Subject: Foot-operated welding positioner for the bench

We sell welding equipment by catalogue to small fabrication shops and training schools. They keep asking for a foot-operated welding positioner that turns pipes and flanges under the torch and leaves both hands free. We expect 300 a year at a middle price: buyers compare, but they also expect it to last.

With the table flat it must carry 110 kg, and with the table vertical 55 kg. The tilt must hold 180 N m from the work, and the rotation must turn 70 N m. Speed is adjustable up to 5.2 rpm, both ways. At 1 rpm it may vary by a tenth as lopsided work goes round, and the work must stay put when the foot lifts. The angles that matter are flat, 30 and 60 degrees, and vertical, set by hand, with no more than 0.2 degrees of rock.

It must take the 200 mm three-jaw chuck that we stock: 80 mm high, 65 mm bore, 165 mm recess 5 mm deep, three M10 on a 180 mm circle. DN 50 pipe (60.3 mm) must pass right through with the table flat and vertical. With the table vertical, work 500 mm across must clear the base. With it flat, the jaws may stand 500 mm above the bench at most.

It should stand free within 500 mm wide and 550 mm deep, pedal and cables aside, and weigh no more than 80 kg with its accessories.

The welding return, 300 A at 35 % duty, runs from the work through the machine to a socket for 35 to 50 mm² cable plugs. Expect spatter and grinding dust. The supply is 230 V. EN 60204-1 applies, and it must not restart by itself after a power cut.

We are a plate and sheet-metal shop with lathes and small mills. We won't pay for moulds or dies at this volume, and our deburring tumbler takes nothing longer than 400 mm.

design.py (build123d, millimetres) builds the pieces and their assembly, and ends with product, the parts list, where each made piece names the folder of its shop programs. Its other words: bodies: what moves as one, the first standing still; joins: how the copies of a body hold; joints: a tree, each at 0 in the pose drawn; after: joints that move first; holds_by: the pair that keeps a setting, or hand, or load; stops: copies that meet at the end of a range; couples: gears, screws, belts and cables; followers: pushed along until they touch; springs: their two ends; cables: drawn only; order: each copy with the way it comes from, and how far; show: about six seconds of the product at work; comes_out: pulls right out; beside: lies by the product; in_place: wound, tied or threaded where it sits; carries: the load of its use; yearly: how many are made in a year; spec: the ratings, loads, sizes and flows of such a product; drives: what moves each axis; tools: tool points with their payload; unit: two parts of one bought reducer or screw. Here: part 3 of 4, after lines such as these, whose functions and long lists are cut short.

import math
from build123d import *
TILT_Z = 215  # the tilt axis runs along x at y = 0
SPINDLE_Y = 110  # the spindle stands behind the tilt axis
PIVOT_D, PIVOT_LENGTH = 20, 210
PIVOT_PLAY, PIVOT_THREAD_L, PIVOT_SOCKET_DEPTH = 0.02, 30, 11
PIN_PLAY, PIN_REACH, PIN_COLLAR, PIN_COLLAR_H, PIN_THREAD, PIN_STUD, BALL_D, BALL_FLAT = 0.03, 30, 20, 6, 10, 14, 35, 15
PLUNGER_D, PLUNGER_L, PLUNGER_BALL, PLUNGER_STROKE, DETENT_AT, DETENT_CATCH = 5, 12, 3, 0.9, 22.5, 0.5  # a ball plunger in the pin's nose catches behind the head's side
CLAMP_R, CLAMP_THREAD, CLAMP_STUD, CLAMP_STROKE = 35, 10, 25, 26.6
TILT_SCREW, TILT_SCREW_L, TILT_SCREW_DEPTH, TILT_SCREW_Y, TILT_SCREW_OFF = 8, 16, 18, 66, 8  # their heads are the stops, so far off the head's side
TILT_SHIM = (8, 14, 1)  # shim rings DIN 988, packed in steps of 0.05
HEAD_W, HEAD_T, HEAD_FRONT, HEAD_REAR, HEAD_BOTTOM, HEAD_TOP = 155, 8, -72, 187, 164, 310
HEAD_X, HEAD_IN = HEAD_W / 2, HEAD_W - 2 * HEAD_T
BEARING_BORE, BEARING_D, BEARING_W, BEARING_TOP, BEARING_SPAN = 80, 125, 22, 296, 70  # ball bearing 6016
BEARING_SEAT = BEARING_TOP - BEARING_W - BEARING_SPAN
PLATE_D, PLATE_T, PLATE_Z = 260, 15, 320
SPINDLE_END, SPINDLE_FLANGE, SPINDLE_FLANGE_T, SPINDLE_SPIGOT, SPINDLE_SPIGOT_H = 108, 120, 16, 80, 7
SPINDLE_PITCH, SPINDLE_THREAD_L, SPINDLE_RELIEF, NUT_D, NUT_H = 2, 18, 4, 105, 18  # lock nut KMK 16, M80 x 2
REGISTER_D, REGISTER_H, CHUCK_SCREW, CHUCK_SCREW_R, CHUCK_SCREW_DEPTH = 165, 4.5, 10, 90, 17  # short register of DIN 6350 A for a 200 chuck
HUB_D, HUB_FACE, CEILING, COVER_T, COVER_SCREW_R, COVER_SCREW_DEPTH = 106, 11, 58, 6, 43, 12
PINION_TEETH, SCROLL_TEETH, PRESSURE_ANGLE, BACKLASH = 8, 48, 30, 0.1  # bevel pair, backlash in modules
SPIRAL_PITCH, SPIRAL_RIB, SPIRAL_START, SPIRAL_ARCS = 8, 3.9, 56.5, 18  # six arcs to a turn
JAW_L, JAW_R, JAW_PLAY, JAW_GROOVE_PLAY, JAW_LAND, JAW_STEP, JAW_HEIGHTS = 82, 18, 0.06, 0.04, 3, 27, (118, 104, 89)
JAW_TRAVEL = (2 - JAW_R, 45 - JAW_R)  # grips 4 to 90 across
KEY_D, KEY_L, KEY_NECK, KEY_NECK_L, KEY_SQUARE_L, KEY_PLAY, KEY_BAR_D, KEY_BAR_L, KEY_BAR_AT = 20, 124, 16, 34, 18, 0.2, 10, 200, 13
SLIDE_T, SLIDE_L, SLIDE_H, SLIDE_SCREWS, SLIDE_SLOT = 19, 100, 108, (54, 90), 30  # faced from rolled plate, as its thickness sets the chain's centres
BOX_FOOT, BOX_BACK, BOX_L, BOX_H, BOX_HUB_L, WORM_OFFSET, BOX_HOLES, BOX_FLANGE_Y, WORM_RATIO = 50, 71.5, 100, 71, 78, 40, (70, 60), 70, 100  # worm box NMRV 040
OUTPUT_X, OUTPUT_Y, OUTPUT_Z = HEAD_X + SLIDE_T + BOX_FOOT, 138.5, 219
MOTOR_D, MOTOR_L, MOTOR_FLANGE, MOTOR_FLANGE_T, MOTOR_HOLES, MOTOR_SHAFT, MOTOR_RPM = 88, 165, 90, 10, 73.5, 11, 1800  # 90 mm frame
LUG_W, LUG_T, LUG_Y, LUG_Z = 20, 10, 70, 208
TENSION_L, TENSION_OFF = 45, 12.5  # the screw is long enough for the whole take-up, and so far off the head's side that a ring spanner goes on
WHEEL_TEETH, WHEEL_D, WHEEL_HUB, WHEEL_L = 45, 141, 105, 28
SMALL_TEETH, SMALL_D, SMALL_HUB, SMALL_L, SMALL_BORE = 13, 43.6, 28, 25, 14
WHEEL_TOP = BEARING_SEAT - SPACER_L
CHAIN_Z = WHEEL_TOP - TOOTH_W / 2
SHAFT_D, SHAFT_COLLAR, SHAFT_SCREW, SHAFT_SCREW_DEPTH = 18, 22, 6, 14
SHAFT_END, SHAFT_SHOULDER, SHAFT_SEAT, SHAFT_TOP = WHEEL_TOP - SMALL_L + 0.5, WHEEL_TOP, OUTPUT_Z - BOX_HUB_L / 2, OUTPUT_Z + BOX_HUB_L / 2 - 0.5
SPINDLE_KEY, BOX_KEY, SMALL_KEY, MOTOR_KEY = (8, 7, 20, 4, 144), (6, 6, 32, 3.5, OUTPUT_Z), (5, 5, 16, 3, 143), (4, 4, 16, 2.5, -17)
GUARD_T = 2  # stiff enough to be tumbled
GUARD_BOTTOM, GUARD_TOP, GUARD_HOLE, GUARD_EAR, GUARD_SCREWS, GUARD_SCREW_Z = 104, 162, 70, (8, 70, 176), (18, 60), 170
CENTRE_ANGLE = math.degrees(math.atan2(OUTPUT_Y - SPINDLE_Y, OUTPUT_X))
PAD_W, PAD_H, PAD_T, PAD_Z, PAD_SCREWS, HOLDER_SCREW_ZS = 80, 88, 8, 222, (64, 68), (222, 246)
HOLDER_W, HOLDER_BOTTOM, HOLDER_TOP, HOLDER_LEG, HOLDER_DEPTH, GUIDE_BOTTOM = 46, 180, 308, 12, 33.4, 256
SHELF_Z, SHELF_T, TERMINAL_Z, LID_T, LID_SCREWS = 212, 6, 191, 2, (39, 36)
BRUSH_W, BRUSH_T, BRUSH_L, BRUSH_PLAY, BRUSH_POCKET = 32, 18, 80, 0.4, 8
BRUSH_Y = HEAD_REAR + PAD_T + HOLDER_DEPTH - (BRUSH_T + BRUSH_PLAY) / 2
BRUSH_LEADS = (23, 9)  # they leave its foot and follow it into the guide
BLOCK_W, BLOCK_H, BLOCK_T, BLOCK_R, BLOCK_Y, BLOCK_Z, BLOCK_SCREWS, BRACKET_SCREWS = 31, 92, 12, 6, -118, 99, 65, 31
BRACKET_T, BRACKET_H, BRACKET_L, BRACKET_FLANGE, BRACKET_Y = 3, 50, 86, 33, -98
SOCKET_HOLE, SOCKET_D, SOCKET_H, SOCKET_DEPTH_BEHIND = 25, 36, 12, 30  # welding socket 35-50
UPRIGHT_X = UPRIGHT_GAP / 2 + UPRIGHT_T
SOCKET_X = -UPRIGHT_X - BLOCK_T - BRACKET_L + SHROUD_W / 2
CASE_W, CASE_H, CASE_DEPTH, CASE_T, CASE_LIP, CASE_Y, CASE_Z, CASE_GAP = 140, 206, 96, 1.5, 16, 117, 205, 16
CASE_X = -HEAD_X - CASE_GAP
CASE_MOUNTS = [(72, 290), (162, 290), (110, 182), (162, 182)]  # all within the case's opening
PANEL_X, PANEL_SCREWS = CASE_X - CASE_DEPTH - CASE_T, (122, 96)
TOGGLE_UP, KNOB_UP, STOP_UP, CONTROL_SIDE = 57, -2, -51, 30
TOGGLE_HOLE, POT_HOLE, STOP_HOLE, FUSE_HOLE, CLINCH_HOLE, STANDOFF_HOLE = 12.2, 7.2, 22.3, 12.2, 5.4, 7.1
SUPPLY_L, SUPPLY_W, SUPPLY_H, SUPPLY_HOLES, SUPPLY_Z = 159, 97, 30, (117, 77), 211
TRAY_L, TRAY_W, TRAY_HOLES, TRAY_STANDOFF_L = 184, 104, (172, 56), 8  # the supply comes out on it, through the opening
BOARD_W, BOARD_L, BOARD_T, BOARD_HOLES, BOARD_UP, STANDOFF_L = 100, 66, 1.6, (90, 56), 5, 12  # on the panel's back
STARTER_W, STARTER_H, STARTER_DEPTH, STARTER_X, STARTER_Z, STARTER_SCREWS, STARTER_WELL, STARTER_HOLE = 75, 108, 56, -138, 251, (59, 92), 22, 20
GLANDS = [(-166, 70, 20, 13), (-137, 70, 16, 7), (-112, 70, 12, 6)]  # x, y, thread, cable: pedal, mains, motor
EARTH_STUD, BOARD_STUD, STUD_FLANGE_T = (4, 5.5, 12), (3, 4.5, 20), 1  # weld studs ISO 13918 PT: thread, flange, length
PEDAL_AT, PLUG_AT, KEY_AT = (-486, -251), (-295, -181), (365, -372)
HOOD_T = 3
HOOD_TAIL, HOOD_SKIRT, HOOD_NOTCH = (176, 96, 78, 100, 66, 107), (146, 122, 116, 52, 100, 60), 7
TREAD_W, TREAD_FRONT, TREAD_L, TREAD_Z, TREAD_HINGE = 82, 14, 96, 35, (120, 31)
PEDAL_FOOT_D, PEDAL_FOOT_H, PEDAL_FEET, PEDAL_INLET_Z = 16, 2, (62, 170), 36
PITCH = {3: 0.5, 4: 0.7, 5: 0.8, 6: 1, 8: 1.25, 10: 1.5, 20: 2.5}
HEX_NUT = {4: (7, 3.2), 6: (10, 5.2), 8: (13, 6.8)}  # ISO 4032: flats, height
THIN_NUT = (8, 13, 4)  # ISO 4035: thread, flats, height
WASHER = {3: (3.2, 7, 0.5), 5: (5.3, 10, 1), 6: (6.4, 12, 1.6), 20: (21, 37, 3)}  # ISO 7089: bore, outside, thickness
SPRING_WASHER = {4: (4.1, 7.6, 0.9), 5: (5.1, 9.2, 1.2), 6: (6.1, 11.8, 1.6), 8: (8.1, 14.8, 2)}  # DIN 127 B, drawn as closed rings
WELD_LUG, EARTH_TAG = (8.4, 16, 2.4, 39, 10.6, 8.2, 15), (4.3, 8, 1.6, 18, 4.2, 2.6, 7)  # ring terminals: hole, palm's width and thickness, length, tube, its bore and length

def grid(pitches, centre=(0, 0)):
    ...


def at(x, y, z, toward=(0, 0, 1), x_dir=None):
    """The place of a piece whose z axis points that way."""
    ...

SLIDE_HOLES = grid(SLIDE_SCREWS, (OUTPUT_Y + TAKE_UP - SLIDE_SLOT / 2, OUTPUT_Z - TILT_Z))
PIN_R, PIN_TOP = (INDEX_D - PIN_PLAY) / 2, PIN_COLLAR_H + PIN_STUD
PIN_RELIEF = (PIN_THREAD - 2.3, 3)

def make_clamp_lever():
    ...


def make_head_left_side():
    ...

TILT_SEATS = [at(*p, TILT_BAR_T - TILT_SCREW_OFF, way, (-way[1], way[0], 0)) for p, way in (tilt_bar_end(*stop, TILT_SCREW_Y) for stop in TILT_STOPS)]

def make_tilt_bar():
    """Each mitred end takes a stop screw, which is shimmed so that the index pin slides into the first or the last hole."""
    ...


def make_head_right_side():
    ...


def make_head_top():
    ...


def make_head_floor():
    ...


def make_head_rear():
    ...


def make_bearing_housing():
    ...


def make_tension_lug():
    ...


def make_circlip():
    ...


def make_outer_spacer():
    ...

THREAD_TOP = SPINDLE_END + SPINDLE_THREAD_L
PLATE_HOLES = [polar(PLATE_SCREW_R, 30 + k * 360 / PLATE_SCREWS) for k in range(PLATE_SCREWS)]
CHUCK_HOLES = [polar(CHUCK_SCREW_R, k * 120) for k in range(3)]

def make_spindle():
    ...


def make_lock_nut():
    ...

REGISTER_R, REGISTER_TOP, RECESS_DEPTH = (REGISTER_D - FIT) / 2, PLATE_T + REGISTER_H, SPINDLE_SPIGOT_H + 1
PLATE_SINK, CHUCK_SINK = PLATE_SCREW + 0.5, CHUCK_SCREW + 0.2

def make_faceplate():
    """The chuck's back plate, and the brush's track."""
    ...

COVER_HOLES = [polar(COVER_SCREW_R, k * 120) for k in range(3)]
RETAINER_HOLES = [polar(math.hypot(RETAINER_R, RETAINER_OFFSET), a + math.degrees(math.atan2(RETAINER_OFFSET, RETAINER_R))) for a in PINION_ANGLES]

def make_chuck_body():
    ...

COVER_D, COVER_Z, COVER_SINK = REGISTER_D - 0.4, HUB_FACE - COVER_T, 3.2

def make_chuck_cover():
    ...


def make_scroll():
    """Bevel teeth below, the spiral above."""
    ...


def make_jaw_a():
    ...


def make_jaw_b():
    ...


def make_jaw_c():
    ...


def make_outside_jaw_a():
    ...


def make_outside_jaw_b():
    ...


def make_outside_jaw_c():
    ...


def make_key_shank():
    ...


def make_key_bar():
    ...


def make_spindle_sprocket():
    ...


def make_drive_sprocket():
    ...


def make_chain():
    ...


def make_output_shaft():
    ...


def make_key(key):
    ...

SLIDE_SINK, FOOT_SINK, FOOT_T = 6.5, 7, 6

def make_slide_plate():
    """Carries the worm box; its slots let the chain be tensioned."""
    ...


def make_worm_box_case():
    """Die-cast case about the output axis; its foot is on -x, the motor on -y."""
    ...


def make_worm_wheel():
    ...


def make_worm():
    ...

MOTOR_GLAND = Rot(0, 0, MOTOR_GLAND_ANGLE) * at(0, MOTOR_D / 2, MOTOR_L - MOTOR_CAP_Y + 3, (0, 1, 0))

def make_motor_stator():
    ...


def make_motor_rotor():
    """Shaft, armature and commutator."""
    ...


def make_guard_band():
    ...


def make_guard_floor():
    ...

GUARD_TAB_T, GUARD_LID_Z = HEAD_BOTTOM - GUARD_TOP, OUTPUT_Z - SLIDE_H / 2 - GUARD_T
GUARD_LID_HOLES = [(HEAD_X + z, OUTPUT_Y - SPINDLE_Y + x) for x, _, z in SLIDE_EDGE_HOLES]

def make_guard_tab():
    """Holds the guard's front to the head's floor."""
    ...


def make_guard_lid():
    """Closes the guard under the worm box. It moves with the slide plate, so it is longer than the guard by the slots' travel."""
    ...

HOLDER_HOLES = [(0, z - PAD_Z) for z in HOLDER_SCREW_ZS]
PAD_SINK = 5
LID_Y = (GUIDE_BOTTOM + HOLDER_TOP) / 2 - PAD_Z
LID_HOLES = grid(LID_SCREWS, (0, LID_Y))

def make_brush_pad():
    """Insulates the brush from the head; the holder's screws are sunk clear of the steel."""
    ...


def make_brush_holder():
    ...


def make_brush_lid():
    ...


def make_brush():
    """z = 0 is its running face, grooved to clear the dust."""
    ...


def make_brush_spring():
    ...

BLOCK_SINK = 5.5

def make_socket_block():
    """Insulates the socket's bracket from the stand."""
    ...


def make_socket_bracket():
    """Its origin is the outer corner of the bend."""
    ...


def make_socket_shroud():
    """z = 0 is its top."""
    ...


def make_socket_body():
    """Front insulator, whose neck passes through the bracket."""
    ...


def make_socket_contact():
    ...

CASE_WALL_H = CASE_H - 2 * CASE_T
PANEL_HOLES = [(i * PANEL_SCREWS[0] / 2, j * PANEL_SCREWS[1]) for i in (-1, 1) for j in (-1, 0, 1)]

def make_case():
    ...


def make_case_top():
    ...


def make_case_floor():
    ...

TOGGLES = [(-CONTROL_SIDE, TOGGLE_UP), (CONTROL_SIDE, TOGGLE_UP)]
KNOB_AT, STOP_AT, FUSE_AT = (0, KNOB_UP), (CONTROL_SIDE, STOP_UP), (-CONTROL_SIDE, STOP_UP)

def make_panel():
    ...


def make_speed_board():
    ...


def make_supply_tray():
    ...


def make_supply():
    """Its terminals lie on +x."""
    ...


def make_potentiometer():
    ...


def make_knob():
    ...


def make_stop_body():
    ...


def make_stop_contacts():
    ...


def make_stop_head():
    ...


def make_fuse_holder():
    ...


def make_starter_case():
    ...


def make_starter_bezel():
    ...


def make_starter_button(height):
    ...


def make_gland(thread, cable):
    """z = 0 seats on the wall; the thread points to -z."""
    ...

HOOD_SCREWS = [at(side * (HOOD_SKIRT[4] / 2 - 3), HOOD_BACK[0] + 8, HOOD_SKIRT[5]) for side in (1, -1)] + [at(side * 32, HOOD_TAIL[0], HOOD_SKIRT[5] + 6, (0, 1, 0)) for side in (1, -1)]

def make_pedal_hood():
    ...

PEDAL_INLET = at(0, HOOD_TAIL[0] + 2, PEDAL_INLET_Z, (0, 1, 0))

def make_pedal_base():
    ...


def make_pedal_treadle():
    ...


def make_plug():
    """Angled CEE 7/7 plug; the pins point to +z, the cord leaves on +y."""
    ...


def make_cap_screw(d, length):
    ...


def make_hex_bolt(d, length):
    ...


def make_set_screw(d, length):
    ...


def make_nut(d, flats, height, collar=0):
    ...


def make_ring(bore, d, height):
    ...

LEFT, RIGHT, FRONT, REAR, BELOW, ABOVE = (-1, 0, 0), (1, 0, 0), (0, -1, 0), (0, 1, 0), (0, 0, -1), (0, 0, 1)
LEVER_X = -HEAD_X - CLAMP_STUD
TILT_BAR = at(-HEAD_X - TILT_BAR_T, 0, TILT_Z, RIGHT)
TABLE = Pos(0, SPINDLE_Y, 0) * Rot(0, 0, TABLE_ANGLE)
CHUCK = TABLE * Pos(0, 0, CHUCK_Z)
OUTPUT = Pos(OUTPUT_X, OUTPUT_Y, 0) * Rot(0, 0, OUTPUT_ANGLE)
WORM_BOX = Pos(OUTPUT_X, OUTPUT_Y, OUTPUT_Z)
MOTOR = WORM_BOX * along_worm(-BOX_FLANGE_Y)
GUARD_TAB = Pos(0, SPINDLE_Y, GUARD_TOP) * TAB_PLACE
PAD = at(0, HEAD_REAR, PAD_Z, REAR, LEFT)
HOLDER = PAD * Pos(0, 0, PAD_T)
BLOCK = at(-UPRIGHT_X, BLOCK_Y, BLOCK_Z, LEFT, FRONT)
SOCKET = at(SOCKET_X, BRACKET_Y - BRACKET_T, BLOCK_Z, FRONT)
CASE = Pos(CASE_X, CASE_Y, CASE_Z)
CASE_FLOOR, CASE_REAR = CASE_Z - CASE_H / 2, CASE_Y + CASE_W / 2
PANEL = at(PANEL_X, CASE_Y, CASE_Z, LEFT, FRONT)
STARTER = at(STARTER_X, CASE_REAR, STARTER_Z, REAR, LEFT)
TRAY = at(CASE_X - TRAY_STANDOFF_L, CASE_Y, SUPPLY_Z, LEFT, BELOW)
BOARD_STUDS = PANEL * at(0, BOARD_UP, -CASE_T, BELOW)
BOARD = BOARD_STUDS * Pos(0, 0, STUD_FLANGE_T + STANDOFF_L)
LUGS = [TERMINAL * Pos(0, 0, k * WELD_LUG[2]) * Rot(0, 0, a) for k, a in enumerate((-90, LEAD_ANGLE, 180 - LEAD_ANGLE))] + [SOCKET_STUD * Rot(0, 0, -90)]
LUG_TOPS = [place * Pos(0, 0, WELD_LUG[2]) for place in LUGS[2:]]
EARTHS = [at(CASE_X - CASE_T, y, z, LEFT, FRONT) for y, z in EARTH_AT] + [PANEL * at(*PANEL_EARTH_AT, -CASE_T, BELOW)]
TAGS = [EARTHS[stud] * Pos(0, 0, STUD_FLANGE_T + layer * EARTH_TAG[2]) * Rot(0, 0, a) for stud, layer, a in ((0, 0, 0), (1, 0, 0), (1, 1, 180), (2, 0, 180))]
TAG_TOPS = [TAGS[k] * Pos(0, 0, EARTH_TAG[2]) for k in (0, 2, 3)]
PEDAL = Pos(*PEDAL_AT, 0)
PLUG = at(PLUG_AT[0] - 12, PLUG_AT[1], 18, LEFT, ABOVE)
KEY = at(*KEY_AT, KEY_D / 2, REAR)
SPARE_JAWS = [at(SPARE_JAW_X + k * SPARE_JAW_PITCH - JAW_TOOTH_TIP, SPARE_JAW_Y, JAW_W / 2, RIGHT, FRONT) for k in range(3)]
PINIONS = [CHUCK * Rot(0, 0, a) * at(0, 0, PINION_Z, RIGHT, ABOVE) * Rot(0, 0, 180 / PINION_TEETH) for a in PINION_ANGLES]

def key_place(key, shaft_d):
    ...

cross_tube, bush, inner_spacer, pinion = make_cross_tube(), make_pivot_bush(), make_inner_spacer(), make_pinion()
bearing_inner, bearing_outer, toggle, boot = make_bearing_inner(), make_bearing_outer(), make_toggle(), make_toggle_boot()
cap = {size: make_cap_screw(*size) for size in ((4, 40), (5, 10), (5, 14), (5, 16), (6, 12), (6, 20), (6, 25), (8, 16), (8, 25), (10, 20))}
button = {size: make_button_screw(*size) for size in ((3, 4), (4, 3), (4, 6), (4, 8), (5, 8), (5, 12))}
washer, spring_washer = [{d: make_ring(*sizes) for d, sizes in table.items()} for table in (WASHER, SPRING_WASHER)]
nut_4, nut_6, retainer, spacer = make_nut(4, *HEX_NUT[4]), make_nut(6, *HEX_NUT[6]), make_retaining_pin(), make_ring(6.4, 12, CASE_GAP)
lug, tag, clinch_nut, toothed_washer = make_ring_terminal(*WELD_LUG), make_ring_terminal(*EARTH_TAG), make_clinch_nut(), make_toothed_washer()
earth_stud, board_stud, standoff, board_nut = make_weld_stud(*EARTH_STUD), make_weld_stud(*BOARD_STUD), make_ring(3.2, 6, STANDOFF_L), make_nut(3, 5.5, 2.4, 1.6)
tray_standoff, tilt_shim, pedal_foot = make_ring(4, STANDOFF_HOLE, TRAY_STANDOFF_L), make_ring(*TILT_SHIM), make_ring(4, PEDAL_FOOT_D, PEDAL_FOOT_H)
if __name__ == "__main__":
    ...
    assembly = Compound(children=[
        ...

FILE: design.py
        at(LEVER_X, 0, TILT_Z - CLAMP_R, LEFT, BELOW) * make_clamp_lever(),  # Clamp lever-1
        BLOCK * make_socket_block(),  # Socket block-1
        *[BLOCK * Pos(0, k * BLOCK_SCREWS / 2, BLOCK_T - BLOCK_SINK) * cap[5, 16] for k in (-1, 1)],  # Block screw
        Pos(-UPRIGHT_X - BLOCK_T, BRACKET_Y, BLOCK_Z) * make_socket_bracket(),  # Socket bracket-1
        *[BLOCK * Pos(0, k * BRACKET_SCREWS / 2, BLOCK_T + BRACKET_T) * washer[5] for k in (-1, 1)],  # Bracket washer
        *[BLOCK * Pos(0, k * BRACKET_SCREWS / 2, BLOCK_T + BRACKET_T + WASHER[5][2]) * cap[5, 14] for k in (-1, 1)],  # Bracket screw
        Pos(SOCKET_X, BRACKET_Y, BLOCK_Z + BRACKET_H / 2) * make_socket_shroud(),  # Socket shroud-1
        SOCKET * make_socket_body(),  # Socket body-1
        SOCKET * make_socket_contact(),  # Socket contact-1
        SOCKET * at(0, 0, -BRACKET_T, BELOW) * make_nut(SOCKET_HOLE - 0.2, 30, 8),  # Socket nut-1
        *[place * lug for place in LUGS],  # Cable lug
        *[place * spring_washer[8] for place in LUG_TOPS],  # Lug washer
        LUG_TOPS[1] * Pos(0, 0, SPRING_WASHER[8][2]) * make_nut(8, *HEX_NUT[8]),  # Lug nut-1
        at(-HEAD_X, 0, TILT_Z, RIGHT) * make_head_left_side(),  # Head left side-1
        at(HEAD_X - HEAD_T, 0, TILT_Z, RIGHT) * make_head_right_side(),  # Head right side-1
        Pos(0, SPINDLE_Y, HEAD_TOP - HEAD_T) * make_head_top(),  # Head top-1
        Pos(0, SPINDLE_Y, HEAD_BOTTOM) * make_head_floor(),  # Head floor-1
        at(0, HEAD_REAR, HEAD_BOTTOM, FRONT) * make_head_rear(),  # Head rear-1
        Pos(0, SPINDLE_Y, HEAD_TOP) * make_bearing_housing(),  # Bearing housing-1
        at(HEAD_X + LUG_W / 2, LUG_Y, LUG_Z, REAR) * make_tension_lug(),  # Tension lug-1
        TILT_BAR * make_tilt_bar(),  # Tilt bar-1
        *[TILT_BAR * seat * tilt_shim for seat in TILT_SEATS],  # Tilt shim
        *[TILT_BAR * seat * Pos(0, 0, TILT_SHIM[2]) * cap[TILT_SCREW, TILT_SCREW_L] for seat in TILT_SEATS],  # Tilt screw
        *[at(k * HEAD_X, 0, TILT_Z, (-k, 0, 0)) * bush for k in (-1, 1)],  # Pivot bush
        *[TABLE * Pos(0, 0, BEARING_SEAT + k * BEARING_SPAN) * bearing_outer for k in (0, 1)],  # Bearing outer ring
        *[TABLE * Pos(0, 0, BEARING_SEAT + k * BEARING_SPAN) * bearing_inner for k in (0, 1)],  # Bearing inner ring
        TABLE * Pos(0, 0, BEARING_SEAT + BEARING_W) * make_outer_spacer(),  # Outer spacer-1
        *[TABLE * Pos(0, 0, z) * inner_spacer for z in (BEARING_SEAT + BEARING_W, WHEEL_TOP)],  # Inner spacer
        TABLE * Pos(0, 0, BEARING_TOP) * make_circlip(),  # Circlip-1
        TABLE * Pos(0, 0, PLATE_Z) * make_spindle(),  # Spindle-1
        TABLE * key_place(SPINDLE_KEY, BEARING_BORE) * make_key(SPINDLE_KEY),  # Spindle key-1
        TABLE * at(0, 0, CHAIN_Z, BELOW) * make_spindle_sprocket(),  # Spindle sprocket-1
        TABLE * Pos(0, 0, WHEEL_TOP - WHEEL_L - NUT_H) * make_lock_nut(),  # Lock nut-1
        TABLE * Pos(0, 0, PLATE_Z) * make_faceplate(),  # Faceplate-1
        *[TABLE * Pos(x, y, PLATE_Z + REGISTER_TOP - PLATE_SINK) * cap[8, 25] for x, y in PLATE_HOLES],  # Faceplate screw
        *[TABLE * at(x, y, PLATE_Z + CHUCK_SINK, BELOW) * cap[10, 20] for x, y in CHUCK_HOLES],  # Chuck screw
        CHUCK * make_chuck_body(),  # Chuck body-1
        CHUCK * make_scroll(),  # Scroll-1
        *[place * pinion for place in PINIONS],  # Pinion
        *[CHUCK * Pos(x, y, 0.2) * retainer for x, y in RETAINER_HOLES],  # Retaining pin
        CHUCK * Pos(0, 0, COVER_Z) * make_chuck_cover(),  # Chuck cover-1
        *[CHUCK * at(x, y, COVER_Z + COVER_SINK, BELOW) * button[5, 12] for x, y in COVER_HOLES],  # Cover screw
        CHUCK * Pos(JAW_R, 0, 0) * make_jaw_a(),  # Jaw A-1
        CHUCK * Rot(0, 0, 120) * Pos(JAW_R, 0, 0) * make_jaw_b(),  # Jaw B-1
        CHUCK * Rot(0, 0, 240) * Pos(JAW_R, 0, 0) * make_jaw_c(),  # Jaw C-1
        at(HEAD_X, OUTPUT_Y, OUTPUT_Z, RIGHT) * make_slide_plate(),  # Slide plate-1
        *[at(HEAD_X + SLIDE_T - SLIDE_SINK, y, TILT_Z + z, RIGHT) * cap[6, 20] for y, z in SLIDE_HOLES],  # Slide screw
        at(HEAD_X + TENSION_OFF, OUTPUT_Y - SLIDE_L / 2 - TENSION_L, LUG_Z, FRONT) * make_hex_bolt(8, TENSION_L),  # Tension screw-1
        at(HEAD_X + TENSION_OFF, LUG_Y, LUG_Z, FRONT) * make_nut(*THIN_NUT),  # Tension nut-1
        WORM_BOX * make_worm_box_case(),  # Worm box case-1
        OUTPUT * Pos(0, 0, OUTPUT_Z) * make_worm_wheel(),  # Worm wheel-1
        MOTOR * make_worm(),  # Worm-1
        *[at(HEAD_X + FOOT_SINK, y, z, LEFT) * cap[6, 25] for y, z in grid(BOX_HOLES, (OUTPUT_Y, OUTPUT_Z))],  # Foot screw
        *[at(HEAD_X + SLIDE_T + FOOT_T, y, z, RIGHT) * nut_6 for y, z in grid(BOX_HOLES, (OUTPUT_Y, OUTPUT_Z))],  # Foot nut
        MOTOR * make_motor_stator(),  # Motor stator-1
        MOTOR * make_motor_rotor(),  # Motor rotor-1

        MOTOR * key_place(MOTOR_KEY, MOTOR_SHAFT) * make_key(MOTOR_KEY),  # Motor key-1
        MOTOR * MOTOR_GLAND * make_gland(10, 6),  # Motor gland-1
        *[MOTOR * Pos(x, y, MOTOR_FLANGE_T) * washer[6] for x, y in grid((MOTOR_HOLES, MOTOR_HOLES))],  # Motor washer
        *[MOTOR * Pos(x, y, MOTOR_FLANGE_T + WASHER[6][2]) * make_cap_screw(6, 30) for x, y in grid((MOTOR_HOLES, MOTOR_HOLES))],  # Motor screw
        *[MOTOR * at(x, y, -MOTOR_FLANGE_T, BELOW) * nut_6 for x, y in grid((MOTOR_HOLES, MOTOR_HOLES))],  # Motor nut
        OUTPUT * Pos(0, 0, SHAFT_SEAT) * make_output_shaft(),  # Output shaft-1
        OUTPUT * key_place(BOX_KEY, SHAFT_D) * make_key(BOX_KEY),  # Wheel key-1
        OUTPUT * key_place(SMALL_KEY, SMALL_BORE) * make_key(SMALL_KEY),  # Sprocket key-1
        OUTPUT * Pos(0, 0, SHAFT_TOP + 0.5) * make_ring(6.6, 28, 2),  # Shaft washer-1
        OUTPUT * Pos(0, 0, SHAFT_TOP + 2.5) * spring_washer[6],  # Shaft spring washer-1
        OUTPUT * Pos(0, 0, SHAFT_TOP + 2.5 + SPRING_WASHER[6][2]) * cap[6, 12],  # Shaft screw-1
        OUTPUT * at(0, 0, CHAIN_Z, BELOW) * make_drive_sprocket(),  # Drive sprocket-1
        OUTPUT * at(0, 0, SHAFT_END - 0.5, BELOW) * make_ring(5.3, 20, 1.5),  # Sprocket washer-1
        OUTPUT * at(0, 0, SHAFT_END - 2, BELOW) * spring_washer[5],  # Sprocket spring washer-1
        OUTPUT * at(0, 0, SHAFT_END - 2 - SPRING_WASHER[5][2], BELOW) * cap[5, 10],  # Sprocket screw-1
        Pos(0, SPINDLE_Y, CHAIN_Z) * Rot(0, 0, CENTRE_ANGLE) * make_chain(),  # Chain-1
        Pos(0, SPINDLE_Y, GUARD_BOTTOM + GUARD_T) * make_guard_band(),  # Guard band-1
        Pos(0, SPINDLE_Y, GUARD_BOTTOM) * make_guard_floor(),  # Guard floor-1
        GUARD_TAB * make_guard_tab(),  # Guard tab-1
        *[at(x, HEAD_REAR + GUARD_T, GUARD_SCREW_Z, REAR) * button[5, 8] for x in GUARD_SCREWS],  # Guard screw
        GUARD_TAB * at(0, 0, 0, BELOW) * button[5, 8],  # Tab screw-1
        Pos(0, SPINDLE_Y, GUARD_LID_Z) * make_guard_lid(),  # Guard lid-1
        *[at(x, SPINDLE_Y + y, GUARD_LID_Z, BELOW) * button[4, 6] for x, y in GUARD_LID_HOLES],  # Guard lid screw
        PAD * make_brush_pad(),  # Brush pad-1
        *[HOLDER * Pos(x, y, 0) * cap[5, 16] for x, y in grid(PAD_SCREWS)],  # Pad screw
        HOLDER * make_brush_holder(),  # Brush holder-1
        *[PAD * at(x, y, PAD_SINK, BELOW) * button[5, 12] for x, y in HOLDER_HOLES],  # Holder screw
        HOLDER * Pos(0, LID_Y, HOLDER_DEPTH) * make_brush_lid(),  # Brush lid-1
        *[HOLDER * Pos(x, y, HOLDER_DEPTH + LID_T) * make_cap_screw(3, 8) for x, y in LID_HOLES],  # Lid screw
        Pos(0, BRUSH_Y, PLATE_Z) * make_brush(),  # Brush-1
        Pos(0, BRUSH_Y, SHELF_Z) * make_brush_spring(),  # Brush spring-1
        Pos(0, BRUSH_Y, SHELF_Z + 10) * make_set_screw(6, 16),  # Spring peg-1
        LUG_TOPS[0] * Pos(0, 0, SPRING_WASHER[8][2]) * make_hex_bolt(8, 20),  # Terminal screw-1
        CASE * make_case(),  # Case-1
        CASE * Pos(0, 0, CASE_WALL_H / 2) * make_case_top(),  # Case top-1
        CASE * Pos(0, 0, -CASE_H / 2) * make_case_floor(),  # Case floor-1
        *[at(CASE_X, y, z, RIGHT) * spacer for y, z in CASE_MOUNTS],  # Case spacer
        *[at(CASE_X - CASE_T, y, z, LEFT) * cap[6, 25] for y, z in CASE_MOUNTS],  # Case screw
        *[PANEL * at(x, y, -2 * CASE_T, BELOW) * clinch_nut for x, y in PANEL_HOLES],  # Clinch nut
        *[TRAY * Pos(x, y, -TRAY_STANDOFF_L) * tray_standoff for x, y in grid(TRAY_HOLES)],  # Tray standoff
        TRAY * make_supply_tray(),  # Supply tray-1
        *[TRAY * Pos(x, y, CASE_T) * button[4, 8] for x, y in grid(TRAY_HOLES)],  # Tray screw
        TRAY * Pos(0, 0, CASE_T) * make_supply(),  # Power supply-1
        *[TRAY * at(x, y, 0, BELOW) * washer[3] for x, y in grid(SUPPLY_HOLES)],  # Supply washer
        *[TRAY * at(x, y, -WASHER[3][2], BELOW) * button[3, 4] for x, y in grid(SUPPLY_HOLES)],  # Supply screw
        *[BOARD_STUDS * Pos(x, y) * board_stud for x, y in grid(BOARD_HOLES)],  # Board stud
        *[BOARD * Pos(x, y, -STANDOFF_L) * standoff for x, y in grid(BOARD_HOLES)],  # Standoff
        BOARD * make_speed_board(),  # Speed board-1
        *[BOARD * Pos(x, y, BOARD_T) * board_nut for x, y in grid(BOARD_HOLES)],  # Board nut
        STARTER * make_starter_case(),  # Starter case-1
        STARTER * Pos(0, 0, STARTER_DEPTH) * make_starter_bezel(),  # Starter bezel-1
        STARTER * Pos(0, 13, STARTER_DEPTH + 6) * make_starter_button(7),  # Start button-1
        STARTER * Pos(0, -13, STARTER_DEPTH + 6) * make_starter_button(11),  # Off button-1
        *[STARTER * at(x, y, -CASE_T, BELOW) * clinch_nut for x, y in grid(STARTER_SCREWS)],  # Starter nut
        *[STARTER * Pos(x, y, STARTER_DEPTH - STARTER_WELL) * cap[4, 40] for x, y in grid(STARTER_SCREWS)],  # Starter screw
        at(*GLANDS[0][:2], CASE_FLOOR, BELOW) * make_gland(*GLANDS[0][2:]),  # Pedal gland-1
        at(*GLANDS[1][:2], CASE_FLOOR, BELOW) * make_gland(*GLANDS[1][2:]),  # Mains gland-1
        at(*GLANDS[2][:2], CASE_FLOOR, BELOW) * make_gland(*GLANDS[2][2:]),  # Lead gland-1
        Pos(*GLANDS[0][:2], CASE_FLOOR + CASE_T) * make_nut(20, 24, 4),  # Pedal gland nut-1
        Pos(*GLANDS[1][:2], CASE_FLOOR + CASE_T) * make_nut(16, 19, 4),  # Mains gland nut-1
        Pos(*GLANDS[2][:2], CASE_FLOOR + CASE_T) * make_nut(12, 15, 4),  # Lead gland nut-1
        *[place * earth_stud for place in EARTHS[:2]],  # Earth stud
        EARTHS[2] * earth_stud,  # Panel stud-1
        *[place * toothed_washer for place in EARTHS],  # Stud ring
        *[place * tag for place in TAGS],  # Earth tag
        *[place * spring_washer[4] for place in TAG_TOPS],  # Earth washer
        *[place * Pos(0, 0, SPRING_WASHER[4][2]) * nut_4 for place in TAG_TOPS],  # Earth nut
        PANEL * Pos(0, 0, -CASE_T) * make_panel(),  # Panel-1
        *[PANEL * Pos(x, y) * button[4, 8] for x, y in PANEL_HOLES],  # Panel screw
        *[PANEL * Pos(x, y) * toggle for x, y in TOGGLES],  # Toggle switch
        *[PANEL * Pos(x, y) * boot for x, y in TOGGLES],  # Toggle boot
        PANEL * Pos(*KNOB_AT) * Rot(0, 0, 180) * make_potentiometer(),  # Potentiometer-1
        PANEL * Pos(*KNOB_AT) * make_nut(7, 10, 2),  # Potentiometer nut-1
        PANEL * Pos(*KNOB_AT) * make_knob(),  # Speed knob-1
        PANEL * Pos(*STOP_AT) * make_ring(STOP_HOLE, 40, 0.8),  # Stop collar-1
        PANEL * Pos(*STOP_AT) * make_stop_body(),  # Stop body-1
        PANEL * Pos(*STOP_AT) * make_stop_head(),  # Stop head-1
        PANEL * at(*STOP_AT, -CASE_T, BELOW) * make_nut(22, 26, 6),  # Stop nut-1
        PANEL * Pos(*STOP_AT) * make_stop_contacts(),  # Stop contacts-1
        PANEL * Pos(*FUSE_AT) * make_fuse_holder(),  # Fuse holder-1
        PANEL * at(*FUSE_AT, -CASE_T, BELOW) * make_nut(12, 14, 3),  # Fuse nut-1
        PEDAL * make_pedal_base(),  # Pedal base-1
        PEDAL * make_pedal_hood(),  # Pedal hood-1
        PEDAL * make_pedal_treadle(),  # Pedal treadle-1
        PEDAL * PEDAL_INLET * make_gland(*GLANDS[0][2:]),  # Pedal inlet-1
        *[PEDAL * Pos(x, y) * pedal_foot for x, y in grid(PEDAL_FEET, (0, TREAD_FRONT + TREAD_L - 2))],  # Pedal foot
        *[PEDAL * place * button[4, 3] for place in HOOD_SCREWS],  # Hood screw
        PLUG * make_plug(),  # Mains plug-1
        SPARE_JAWS[0] * make_outside_jaw_a(),  # Outside jaw A-1
        SPARE_JAWS[1] * make_outside_jaw_b(),  # Outside jaw B-1
        SPARE_JAWS[2] * make_outside_jaw_c(),  # Outside jaw C-1
        KEY * make_key_shank(),  # Key shank-1
        KEY * at(0, 0, KEY_BAR_AT, RIGHT) * make_key_bar(),  # Key bar-1
        KEY * at(0, 0, KEY_BAR_AT - KEY_BAR_D / 2 - 6, BELOW) * make_set_screw(6, 6),  # Key screw-1
    ])

# ================================================================ product
S235, S355, DC01, C45, ALLOY_STEEL = "mild steel S235", "structural steel S355", "steel DC01", "steel C45", "alloy steel 42CrMo4"
GREY, BLACK, BRIGHT = "#4d5866 paint", "blackened steel", "steel"
CHAIN_RATIO = WHEEL_TEETH / SMALL_TEETH
TABLE_SPEED = MOTOR_RPM * 6 / WORM_RATIO / CHAIN_RATIO  # degrees a second: 5.2 rpm at the motor's rated speed
# N m: 0.096 N m for each ampere of the motor, through a worm that passes 45 % and a chain that passes 95 %: 5 A rated, and 6.1 A at the board's limit at full speed.
# From rest the worm passes only 24 %; there the board allows 10 A, which breaks away 76 N m.
TABLE_TORQUE, TABLE_PEAK = 70, 85
STEEL_BEARING, PLUNGER_UNIT = "ball bearing 6016-2RS, 80 x 125 x 22", "ball plunger M5 x 12, slot, steel, 6 to 12 N"
WORM_UNIT = "worm gearbox NMRV 040, 100 : 1, with 90 mm square input flange (83 spigot, 104 circle, 11 keyed bore), sealed and filled for life"
MOTOR_UNIT = "permanent-magnet DC motor 24 V 90 W 1800 rpm with thermal protector, 90 mm frame (83 spigot, 104 circle), 11 shaft with keyseat"
CHUCK_UNIT, KEY_UNIT = "three-jaw scroll chuck K11-200, DIN 6350 A, hardened and ground, with numbered jaws", "chuck key for K11-200, 12 mm square"
PEDAL_UNIT, WELD_WIRE = "foot switch, momentary, 15 A 250 V, with guard", "MAG welding wire G3Si1 1.0"
STOP_UNIT, STARTER_UNIT = "emergency stop button 22 mm, twist release, 1 NC, 10 A 250 V", "no-volt-release switch 230 V 16 A, 2 poles, in its case"
SOCKET_UNIT, TOGGLE_UNIT = "welding panel socket 35-50, 315 A", "toggle switch M12, DPDT on-off-on, 15 A 250 V, with sealing boot"
POT_UNIT, FUSE_UNIT = "rotary potentiometer 16 mm, 10k linear, M7", "panel fuse holder 5 x 20 with fuse T 3.15 A 250 V"


def made(name, material, finish, **more):
    return {name: {"folder": name.lower().replace(" ", "_"), "material": material, "finish": finish, **more}}


def unit(name, material, finish, grams, *threads):
    return {"bought": name, "material": material, "finish": finish, "grams": grams, **({"threads": list(threads)} if threads else {})}


def thread(male, d, pitch, z0, z1, x=0, y=0):
    return {"male": male, "d": d, "pitch": pitch, "from": [x, y, z0], "to": [x, y, z1]}


def tapped_at(place, d, pitch, depth):
    return {"male": False, "d": d, "pitch": pitch, "from": point(place), "to": point(place, 0, 0, -depth)}


def standard(name, finish=BLACK):
    return {"bought": name, "finish": finish}


def spring_lock_washer(d, grams):
    return unit(f"spring lock washer M{d}, DIN 127 B, " + " x ".join(map(str, SPRING_WASHER[d])), "spring steel", "zinc steel", grams)


def weld_stud(stud, grams):
    d, _, length = stud
    return unit(f"weld stud M{d} x {length}, ISO 13918 PT, steel 4.8, copper plated", S235, "copper plated steel", grams, thread(True, d, PITCH[d], 2, length))


def gland_pair(name, d, grams):
    sold = f"brass cable gland M{d} x 1.5 with lock nut"
    return {name: unit(sold, "brass", "nickel plated", grams, thread(True, d, 1.5, 0, -7)), f"{name} nut": unit(sold, "brass", "nickel plated", grams / 6, thread(False, d, 1.5, 0, 4))}


def copies(*names):
    """Names of copies: "Pinion" is its first, ("Pinion", 3) gives three."""
    counted = [n if isinstance(n, tuple) else (n, 1) for n in names]
    return [name if name[-1].isdigit() or name[0] == "@" else f"{name}-{k + 1}" for name, count in counted for k in range(count)]


def point(place, *local):
    return [round(v, 3) for v in (place * Pos(*local or (0, 0, 0))).position]


def direction(place, *local):
    return [round(v, 5) for v in (place * Pos(*local)).position - place.position]


def put(way, travel, *names):
    return {"put": copies(*names), "from": list(way), "travel": travel}


def led(path, *names):
    return {"put": copies(*names), "path": path}


def first(*names):
    return {"put": copies(*names)}


def group(name, way, travel, *steps):
    return [{"group": name, "steps": list(steps)}, put(way, travel, f"@{name}")]


def cable(d, finish, *stations):
    """Each station: body, x, y, z and the way that the cable runs there."""
    return {"d": d, "finish": finish, "through": [[body, list(where), list(way)] for body, where, way in stations]}


def wire(d, finish, body, *corners):
    """A lead within one body, through points (x, y, z, way)."""
    return cable(d, finish, *[(body, c[:3], c[3]) for c in corners])


OFF_THE_FLOOR = [(0, 0, 15), (0, 20, 0), (-120, 0, 0)]
PIN_OUT = {"detent": PLUNGER_STROKE, "index pin": PIN_REACH + 2}
SPINDLE_AXIS = {"at": [0, SPINDLE_Y, PLATE_Z], "axis": [0, 0, 1]}
JAW_WAYS = [direction(CHUCK * Rot(0, 0, 120 * k), 1, 0, 0) for k in range(3)]
PINION_WAYS = [direction(place, 0, 0, 1) for place in PINIONS]
KEY_RATIO = SCROLL_TEETH / PINION_TEETH
KEY_TURNS = [360 * KEY_RATIO * travel / SPIRAL_PITCH for travel in JAW_TRAVEL]

# Supply rails
#   230 V, 1.5 A at most: plug, mains cord, fuse, emergency stop, no-volt-release switch, power supply. The stop cuts the drive, and the switch keeps it off.
#   Protective earth: mains cord, a weld stud of its own in the case; from a second stud to the power supply and to a stud on the panel. Each has a toothed washer on bare steel.
#   24 V, 6.5 A: power supply, speed board J1; J2, reversing toggle, motor lead (2 x 1.5 mm2), motor, which takes 5 A at its rating.
#     The board limits it to 10 A at rest and 6.1 A at full speed, which asks 6.1 A of the supply at most; in a lasting stall the motor's protector opens.
#   12 V, 30 mA, made on the board: pedal and run toggle side by side on J4, which feeds the controller; its 5 V reference feeds the potentiometer on J3.
#   Welding return, 300 A at 35 % duty: faceplate, brush, four leads, terminal, 35 mm2 cable, socket. Holder and socket are insulated, so that it can't pass through the bearings.
RUBBER = "black rubber"
(PEDAL_GLAND, MAINS_GLAND, LEAD_GLAND), GLAND_IN, GLAND_OUT = [g[:2] for g in GLANDS], CASE_FLOOR + 16, CASE_FLOOR - 20
SUPPLY_X, SUPPLY_ENDS = CASE_X - TRAY_STANDOFF_L - CASE_T - 12, SUPPLY_Z - SUPPLY_L / 2 + 3
TOGGLE_X, TOGGLE_Z, STOP_Z = PANEL_X + CASE_T + 27, CASE_Z + TOGGLE_UP, CASE_Z + STOP_UP
LEAD_LUGS = [(-1, LUGS[1]), (1, LUGS[2])]
BOARD_PLUGS = {"J1": (44.5, 0), "J2": (0, 4), "J3": (-34, -27), "J4": (-21, -27)}


def board_plug(name, way, pin=0):
    return (*point(BOARD, BOARD_PLUGS[name][0] + pin, BOARD_PLUGS[name][1], BOARD_T), way)


def brush_foot(side, row):
    return (side * BRUSH_LEADS[0] / 2, BRUSH_Y + row * BRUSH_LEADS[1] / 2, PLATE_Z - BRUSH_L, BELOW)


def mouth(place, lug, sense=1, out=0, rise=0):
    """Where a wire leaves a ring terminal, or with sense -1 enters it."""
    _, width, _, length, tube, *_ = lug
    return (*point(place, length - width / 2 + out, 0, tube / 2 + rise), direction(place, sense, 0, 0))


def on(body, *stations):
    return [(body, s[:3], s[3]) for s in stations]


CABLES = [
    cable(13, RUBBER, *on("head", (*PEDAL_GLAND, GLAND_IN, BELOW), (*PEDAL_GLAND, GLAND_OUT, BELOW)), *on(
        "stand", (-290, 105, 7, LEFT), (-400, 108, 7, LEFT), (-465, 30, 7, FRONT), (-385, -50, 7, RIGHT), (-308, 25, 9, REAR), (-385, 96, 21, LEFT), (-450, 38, 21, FRONT),
        (-396, -20, 21, RIGHT), (-340, 50, 26, REAR), (-405, 135, 35, LEFT), (PEDAL_AT[0], 30, 36, FRONT), (*point(PEDAL, 0, HOOD_TAIL[0], 36), FRONT))),
    cable(7, RUBBER, *on("head", (*MAINS_GLAND, GLAND_IN, BELOW), (*MAINS_GLAND, GLAND_OUT, BELOW)), *on(
        "stand", (-240, 50, 24, (-1, 0.3, 0)), (-272, 78, 26, (-1, 0.3, 0)), (-300, 45, 26, FRONT), (-268, -20, 24, (0.4, -1, 0)), (-240, -85, 12, FRONT), (-266, -112, 4, LEFT), (-293, -80, 4, REAR),
        (-268, -10, 12, (0.4, 1, 0)), (-246, 50, 12, REAR), (-272, 88, 16, LEFT), (-298, 55, 16, FRONT), (-278, -30, 20, FRONT), (*point(PLUG, 0, 50, -25), FRONT))),
    cable(12, "dark grey rubber", *on("head", mouth(LUGS[0], WELD_LUG), mouth(LUGS[0], WELD_LUG, out=15)), *on(
        "stand", (-60, 262, 45, (-1, 0.3, -1)), (-170, 245, 8, (-1, -0.7, 0)), (-228, 120, 7, FRONT), (-215, -25, 7, (0.5, -1, 0)), mouth(LUGS[3], WELD_LUG, -1, 8), mouth(LUGS[3], WELD_LUG, -1))),
    *[wire(6, "#c8453a rubber", "head", brush_foot(side, -1), (side * 30, BRUSH_Y - 6, 222, (side, -0.2, 0)), (side * 56, BRUSH_Y - 12, 222, (side, -0.1, -0.2)),
           (side * 63, BRUSH_Y - 9, 200, (-side, 0.2, -0.5)), mouth(lug, WELD_LUG, -1, rise=-1.5)) for side, lug in LEAD_LUGS],
    *[wire(6, "#c8453a rubber", "head", brush_foot(side, 1), (side * 23, BRUSH_Y + 19, 221, (side, 1.2, -0.4)), (side * 52, BRUSH_Y + 26, 214, (side, -0.7, -0.2)),
           (side * 50, BRUSH_Y + 4, 207, (-side, -0.7, -0.3)), mouth(lug, WELD_LUG, -1, rise=1.5)) for side, lug in LEAD_LUGS],
    wire(6, RUBBER, "head", (*point(MOTOR * MOTOR_GLAND, 0, 0, -8), direction(MOTOR * MOTOR_GLAND, 0, 0, 1)), (*point(MOTOR * MOTOR_GLAND, 0, 0, 20), direction(MOTOR * MOTOR_GLAND, 0, 0, 1)),
         (112, -35, 288, (-0.2, 1, 0.1)), (103, 8, 290, REAR), (101, 33, 255, BELOW), (101, 27, 175, BELOW), (68, 28, 141, (-1, -0.1, 0)), (0, 22, 138, LEFT), (-80, 30, 128, (-1, 0, -0.4)),
         (LEAD_GLAND[0], 30, 85, BELOW), (LEAD_GLAND[0], 50, 61, REAR), (*LEAD_GLAND, GLAND_OUT, ABOVE), (*LEAD_GLAND, CASE_FLOOR + 7, ABOVE), (-116, 57, 140, ABOVE), (-139, 57, 225, ABOVE), (TOGGLE_X, 82, TOGGLE_Z - 9, LEFT)),
    wire(2.5, "brown plastic", "head", (*MAINS_GLAND, GLAND_IN, ABOVE), (-148, 88, 129, (-0.3, 1, 0)), (-153, 122, 131, (0, 1, 0.3)), (-143, 143, 147, (0, 0.6, 1)), (*point(PANEL, *FUSE_AT, -34), LEFT)),
    wire(2.5, "brown plastic", "head", (-166, CASE_Y + CONTROL_SIDE - 5, STOP_Z, FRONT), (-166, CASE_Y - CONTROL_SIDE + 14.5, STOP_Z + 8, FRONT)),
    wire(2.5, "brown plastic", "head", (-156, CASE_Y - CONTROL_SIDE, STOP_Z + 18, ABOVE), (-153, 108, 184, REAR), (-149, 160, 205, (0, 0.6, 1)), (-146, 171, 238, ABOVE),
         (STARTER_X - 4, CASE_REAR, STARTER_Z + 4, REAR), (STARTER_X - 4, CASE_REAR + 24, STARTER_Z + 4, REAR)),
    wire(2.5, "blue plastic", "head", (*MAINS_GLAND, GLAND_IN, ABOVE), (-137, 74, 200, ABOVE), (-136, 125, 252, (0, 1, 0.2)),
         (STARTER_X + 3, CASE_REAR - 10, STARTER_Z + 4, REAR), (STARTER_X + 3, CASE_REAR + 24, STARTER_Z + 4, REAR)),
    wire(5, RUBBER, "head", (STARTER_X, CASE_REAR + 24, STARTER_Z - 4, FRONT), (STARTER_X, 170, STARTER_Z - 4, FRONT), (-136.5, 122, 200, (0, -0.3, -1)), (-137, 115, 135, BELOW),
         (-126, 104, 119, (1, -1, 0)), (SUPPLY_X, 93, SUPPLY_ENDS, ABOVE)),
    wire(2.5, "#9bc53d plastic", "head", (*MAINS_GLAND, GLAND_IN, ABOVE), (-127, 75, 127, (1, 0.3, 0)), (-107, 74, 115, (1, 0, -0.3)), mouth(TAGS[0], EARTH_TAG, -1)),
    wire(2.5, "#9bc53d plastic", "head", mouth(TAGS[1], EARTH_TAG), (-106, 111, 115, (-1, -0.4, 0.3)), (SUPPLY_X, 107.5, SUPPLY_ENDS, ABOVE)),
    wire(2.5, "#9bc53d plastic", "head", mouth(TAGS[2], EARTH_TAG), (-112, 163, 113, LEFT), (-168, 156, 116, LEFT), mouth(TAGS[3], EARTH_TAG, -1)),
    wire(5, "red plastic", "head", (SUPPLY_X, 131, SUPPLY_ENDS, BELOW), (-130, 131, 119, LEFT), (-144, 126, 138, (0, -0.4, 1)), (-143, 98, 184, (0, -0.7, 1)), (-155, 74, 209, (-1, -0.2, 0.2)), board_plug("J1", LEFT)),
    wire(5, "red plastic", "head", board_plug("J2", RIGHT), (-144, 110, 226, (0, -0.3, 1)), (-144, 98, 246, (0, -0.5, 1)), (TOGGLE_X, 92, TOGGLE_Z, LEFT)),
    *[wire(1.5, "grey plastic", "head", board_plug("J3", RIGHT, 2.5 * k), (-158, 143 - 2 * k, 243 - 2 * k, FRONT), (-172, CASE_Y - 5 * k, 251, LEFT), (-186, CASE_Y - 5 * k, 238, BELOW),
           (*point(PANEL, KNOB_AT[0] + 5 * k, KNOB_AT[1] + 13, -4.5), BELOW)) for k in (-1, 0, 1)],
    *[wire(1.5, "white plastic", "head", board_plug("J4", RIGHT, -1.25 * k), (-150, 142 + 3 * k, 244, ABOVE), (TOGGLE_X, 147 + 5 * k, TOGGLE_Z - 9, LEFT)) for k in (-1, 1)],
    wire(3, "grey plastic", "head", (*PEDAL_GLAND, GLAND_IN, ABOVE), (-160, 58, 150, ABOVE), (-156, 58, 212, ABOVE), (-153, 80, 233, REAR), (-153, 124, 234, REAR), board_plug("J4", LEFT)),
]

product = {
    "name": "Welding positioner",
    "yearly": 300,
    "pieces": {
        **made("Base", S235, GREY), **made("Left upright", S235, GREY), **made("Right upright", S235, GREY), **made("Cross tube", S235, GREY),
        **made("Head left side", S235, GREY), **made("Head right side", S235, GREY), **made("Head top", S235, GREY), **made("Head floor", S235, GREY),
        **made("Head rear", S235, GREY), **made("Bearing housing", S355, GREY), **made("Tension lug", S235, GREY), **made("Tilt bar", S355, GREY),
        **made("Pivot bolt", ALLOY_STEEL, BLACK, threads=[thread(True, PIVOT_D, PITCH[PIVOT_D], -PIVOT_LENGTH, PIVOT_THREAD_L - PIVOT_LENGTH)]),
        **made("Pivot bush", "phosphor bronze", "bronze"), **made("Index pin", C45, BLACK, threads=[thread(True, PIN_THREAD, 1.5, PIN_TOP, PIN_COLLAR_H + PIN_RELIEF[1])]),
        **made("Inner spacer", S355, BRIGHT), **made("Outer spacer", S355, BRIGHT),
        **made("Spindle", C45, BRIGHT, threads=[thread(True, BEARING_BORE, SPINDLE_PITCH, SPINDLE_END - PLATE_Z, THREAD_TOP - PLATE_Z)]),
        **made("Spindle sprocket", C45, BLACK), **made("Faceplate", C45, BLACK), **made("Output shaft", C45, BRIGHT), **made("Slide plate", S235, BLACK),
        **made("Guard band", DC01, GREY), **made("Guard floor", DC01, GREY), **made("Guard tab", DC01, GREY), **made("Guard lid", DC01, GREY),
        **made("Brush pad", "phenolic laminate", "#e3d660 plastic"), **made("Socket block", "phenolic laminate", "#e3d660 plastic"),
        **made("Brush holder", "aluminium 6061-T6", "aluminium"), **made("Brush lid", "aluminium 5052-H32", "aluminium"), **made("Brush spring", "stainless steel 304", "stainless steel"),
        **made("Socket bracket", S235, GREY), **made("Socket shroud", S235, GREY),
        **made("Case", DC01, GREY), **made("Case top", DC01, GREY), **made("Case floor", DC01, GREY), **made("Panel", DC01, "#7d8794 paint"), **made("Speed board", "FR4", "green plastic"),
        **made("Supply tray", "galvanised steel DX51D", "zinc steel"),
        "Corner weld": unit(f"{WELD_WIRE}, laid in a corner", S235, GREY, 5), "Foot weld": unit(f"{WELD_WIRE}, laid as a stitch", S235, GREY, 3), "Tube weld": unit(f"{WELD_WIRE}, laid as a fillet", S235, GREY, 4),
        "Chuck body": unit(CHUCK_UNIT, "cast iron", "bright steel", 9380, *[thread(False, CHUCK_SCREW, PITCH[CHUCK_SCREW], 0, CHUCK_SCREW_DEPTH, x, y) for x, y in CHUCK_HOLES],
                           *[thread(False, 5, PITCH[5], HUB_FACE, HUB_FACE + COVER_SCREW_DEPTH, x, y) for x, y in COVER_HOLES]),
        "Chuck cover": unit(CHUCK_UNIT, "cast iron", BRIGHT, 1010), "Scroll": unit(CHUCK_UNIT, "hardened steel", BRIGHT, 960), "Pinion": unit(CHUCK_UNIT, "hardened steel", BRIGHT, 162),
        "Retaining pin": unit(CHUCK_UNIT, "hardened steel", BRIGHT, 8), "Cover screw": unit(CHUCK_UNIT, "steel", BLACK, 2.4, thread(True, 5, PITCH[5], 0, -12)),
        **{f"Jaw {k}": unit(CHUCK_UNIT, "hardened steel", BRIGHT, 584) for k in "ABC"},
        **{f"Outside jaw {k}": unit(f"outside jaw no. {number} for K11-200, sold with the chuck", "hardened steel", BRIGHT, 607) for number, k in enumerate("ABC", 1)},
        "Key shank": unit(KEY_UNIT, "hardened steel", BRIGHT, 253), "Key bar": unit(KEY_UNIT, "steel", "zinc steel", 123), "Key screw": unit(KEY_UNIT, "steel", BLACK, 1),
        "Plunger body": unit(PLUNGER_UNIT, "mild steel", BLACK, 1.4, thread(True, PLUNGER_D, PITCH[PLUNGER_D], -PLUNGER_L, 0)), "Plunger ball": unit(PLUNGER_UNIT, "hardened steel", BRIGHT, 0.11),
        "Pivot washer": standard(f"ISO7089 M{PIVOT_D}"), "Pivot nut": standard(f"ISO10511 M{PIVOT_D}"),
        "Block screw": standard("ISO4762 M5x16"), "Bracket screw": standard("ISO4762 M5x14"), "Bracket washer": standard("ISO7089 M5"), "Faceplate screw": standard("ISO4762 M8x25"), "Chuck screw": standard("ISO4762 M10x20"),
        "Tilt screw": standard(f"ISO4762 M{TILT_SCREW}x{TILT_SCREW_L}"), "Tilt shim": unit("shim ring DIN 988 " + " x ".join(map(str, TILT_SHIM)), "steel", BRIGHT, 0.8),
        "Tab screw": standard("ISO7380 M5x8"), "Guard lid screw": standard("ISO7380 M4x6"), "Slide screw": standard("ISO4762 M6x20"),
        "Tension screw": standard(f"ISO4017 M8x{TENSION_L}"), "Tension nut": standard("ISO4035 M8"), "Foot screw": standard("ISO4762 M6x25"), "Foot nut": standard("ISO4032 M6"),
        "Motor screw": standard("ISO4762 M6x30"), "Motor washer": standard("ISO7089 M6"), "Motor nut": standard("ISO4032 M6"), "Shaft screw": standard("ISO4762 M6x12"), "Sprocket screw": standard("ISO4762 M5x10"),
        "Guard screw": standard("ISO7380 M5x8"), "Pad screw": standard("ISO4762 M5x16"), "Holder screw": standard("ISO7380 M5x12"), "Lid screw": standard("ISO4762 M3x8", "zinc steel"),
        "Spring peg": standard("ISO4026 M6x16"), "Terminal screw": standard("ISO4017 M8x20", "zinc steel"), "Case screw": standard("ISO4762 M6x25"), "Clinch nut": standard("CLINCH M4", "zinc steel"),
        "Supply screw": standard("ISO7380 M3x4", "zinc steel"), "Supply washer": standard("ISO7089 M3", "zinc steel"),  # the supply takes 2 mm of screw at most
        "Tray standoff": standard(f"STANDOFF M4x{TRAY_STANDOFF_L}", "zinc steel"), "Tray screw": standard("ISO7380 M4x8", "zinc steel"), "Board nut": standard("ISO10511 M3", "zinc steel"),
        "Starter screw": standard("ISO4762 M4x40"), "Starter nut": standard("CLINCH M4", "zinc steel"), "Earth nut": standard("ISO4032 M4", "zinc steel"),
        "Panel screw": standard("ISO7380 M4x8", "stainless steel"), "Lug nut": standard("ISO4032 M8", "brass"),

        "Shaft spring washer": spring_lock_washer(6, 0.85), "Sprocket spring washer": spring_lock_washer(5, 0.36), "Lug washer": spring_lock_washer(8, 1.6), "Earth washer": spring_lock_washer(4, 0.18),
        "Earth stud": weld_stud(EARTH_STUD, 1.04), "Panel stud": weld_stud(EARTH_STUD, 1.04), "Board stud": weld_stud(BOARD_STUD, 0.95),
        "Standoff": unit(f"aluminium round spacer M3 x {STANDOFF_L}, plain, outside 6", "aluminium", "aluminium", 0.7),
        "Stud ring": unit("toothed lock washer DIN 6798 A M6, 6.4 x 11", "spring steel", "zinc steel", 0.4),  # round the stud's flange, it bites into tag and sheet
        "Earth tag": unit("bare ring terminal 2.5 mm2, M4", "copper", "tinned", 1.2),
        "Ball knob": unit("ball knob with brass insert 35 mm, M10, black", "bakelite", "black plastic", 34, thread(False, PIN_THREAD, 1.5, 0, PIN_STUD + 3)),
        "Clamp lever": unit("adjustable clamping lever M10 x 25, lever 78 mm, zinc", "zinc", "black paint", 141, thread(True, CLAMP_THREAD, PITCH[CLAMP_THREAD], 0, -CLAMP_STUD)),
        "Bearing outer ring": unit(STEEL_BEARING, "steel", BRIGHT, 560), "Bearing inner ring": unit(STEEL_BEARING, "steel", BRIGHT, 320),
        "Circlip": unit("bore circlip DIN 472 125 x 4, groove 129 x 4.15", "spring steel", BLACK, 80),
        "Lock nut": unit("bearing lock nut KMK 16, M80 x 2, with locking screw", "steel", BRIGHT, 450, thread(False, BEARING_BORE, SPINDLE_PITCH, 0, NUT_H)),
        "Spindle key": unit("parallel key DIN 6885 A 8 x 7 x 20", "steel", BRIGHT, 8), "Wheel key": unit("parallel key DIN 6885 A 6 x 6 x 32", "steel", BRIGHT, 9),
        "Sprocket key": unit("parallel key DIN 6885 A 5 x 5 x 16", "steel", BRIGHT, 3),
        "Shaft washer": unit("shaft end washer 6.6 x 28 x 2", "steel", BLACK, 9), "Sprocket washer": unit("shaft end washer 5.3 x 20 x 1.5", "steel", BLACK, 3.5),
        "Drive sprocket": unit("sprocket 06B-1, 13 teeth, bore 14 with keyway", "steel", BLACK, 110), "Chain": unit("roller chain 06B-1, simplex, 62 pitches", "steel", "grey steel", 240),
        "Worm box case": unit(WORM_UNIT, "aluminium", "aluminium", 1400), "Worm wheel": unit(WORM_UNIT, "bronze", BLACK, 680), "Worm": unit(WORM_UNIT, "steel", BRIGHT, 220),
        "Motor stator": unit(MOTOR_UNIT, "steel", "#7b7d7c paint", 1900, tapped_at(MOTOR_GLAND, 10, 1, 10)),
        "Motor rotor": unit(MOTOR_UNIT, "steel", "copper", 900), "Motor key": unit("parallel key DIN 6885 A 4 x 4 x 16", "steel", BRIGHT, 2), "Motor gland": unit("brass cable gland M10 x 1", "brass", "nickel plated", 10, thread(True, 10, 1, 0, -7)),
        "Brush": unit("copper-graphite earth brush 32 x 18 x 80, 300 A, with leads", "copper", "copper", 240), "Cable lug": unit("bare ring terminal 35 mm2, M8", "copper", "tinned", 11.1),
        "Socket body": unit(SOCKET_UNIT, "bakelite", "black plastic", 22, thread(True, SOCKET_HOLE - 0.2, 1.5, -BRACKET_T, -22)),
        "Socket contact": unit(SOCKET_UNIT, "brass", "brass", 60, thread(True, 8, 1.25, -SOCKET_DEPTH_BEHIND, -SOCKET_DEPTH_BEHIND - 12)), "Socket nut": unit(SOCKET_UNIT, "bakelite", "black plastic", 5, thread(False, SOCKET_HOLE - 0.2, 1.5, 0, 8)),
        "Case spacer": unit("spacer sleeve 6.4 x 12 x 16", "steel", BLACK, 10),
        "Power supply": unit("enclosed power supply 24 V 150 W, 6.5 A, 159 x 97 x 30", "aluminium", "aluminium", 480, *[thread(False, 3, 0.5, 0, 2, x, y) for x, y in grid(SUPPLY_HOLES)]),
        "Starter case": unit(STARTER_UNIT, "ABS V0", "black plastic", 210),
        "Starter bezel": unit(STARTER_UNIT, "ABS V0", "yellow plastic", 10), "Start button": unit(STARTER_UNIT, "ABS V0", "green plastic", 3), "Off button": unit(STARTER_UNIT, "ABS V0", "red plastic", 4),
        **gland_pair("Pedal gland", 20, 36), **gland_pair("Mains gland", 16, 24), **gland_pair("Lead gland", 12, 14),
        "Toggle switch": unit(TOGGLE_UNIT, "bakelite", "black plastic", 28, thread(True, 12, 1, 0, 9.5)), "Toggle boot": unit(TOGGLE_UNIT, "PA6", "black plastic", 6, thread(False, 12, 1, 0, 10)),
        "Potentiometer": unit(POT_UNIT, "steel", "zinc steel", 8, thread(True, 7, 0.75, 0, 5)), "Potentiometer nut": unit(POT_UNIT, "steel", "zinc steel", 1, thread(False, 7, 0.75, 0, 2)),
        "Speed knob": unit("control knob for shaft 6 mm knurled 18T, 26 x 18", "ABS", "black plastic", 6),
        "Stop collar": unit(STOP_UNIT, "ABS", "yellow plastic", 1), "Stop body": unit(STOP_UNIT, "PA6", "black plastic", 14, thread(True, 22, 1.5, 0, -14)), "Stop head": unit(STOP_UNIT, "PA6", "red plastic", 14),
        "Stop nut": unit(STOP_UNIT, "PA6", "grey plastic", 4, thread(False, 22, 1.5, 0, 6)), "Stop contacts": unit(STOP_UNIT, "PA6", "grey plastic", 17),
        "Fuse holder": unit(FUSE_UNIT, "bakelite", "black plastic", 7, thread(True, 12, 1, 0, -10)), "Fuse nut": unit(FUSE_UNIT, "PA6", "black plastic", 1, thread(False, 12, 1, 0, 3)),
        "Pedal base": unit(PEDAL_UNIT, "aluminium", "#9aa0a8 paint", 480, tapped_at(PEDAL_INLET, 20, 1.5, 12)),
        "Pedal hood": unit(PEDAL_UNIT, "ABS", "#f08a12 plastic", 260, *[tapped_at(place, 4, PITCH[4], HOOD_T) for place in HOOD_SCREWS]), "Pedal treadle": unit(PEDAL_UNIT, "aluminium", "#a8adb5 paint", 130),
        "Pedal inlet": unit(PEDAL_UNIT, "brass", "nickel plated", 30, thread(True, 20, 1.5, 0, -7)), "Pedal foot": unit(PEDAL_UNIT, "rubber", RUBBER, 0.5), "Hood screw": unit(PEDAL_UNIT, "steel", "zinc steel", 1, thread(True, 4, PITCH[4], 0, -3)),
        "Mains plug": unit("angled mains plug CEE 7/7, 16 A 250 V, moulded on its cord", "PVC", "black plastic", 55),
    },
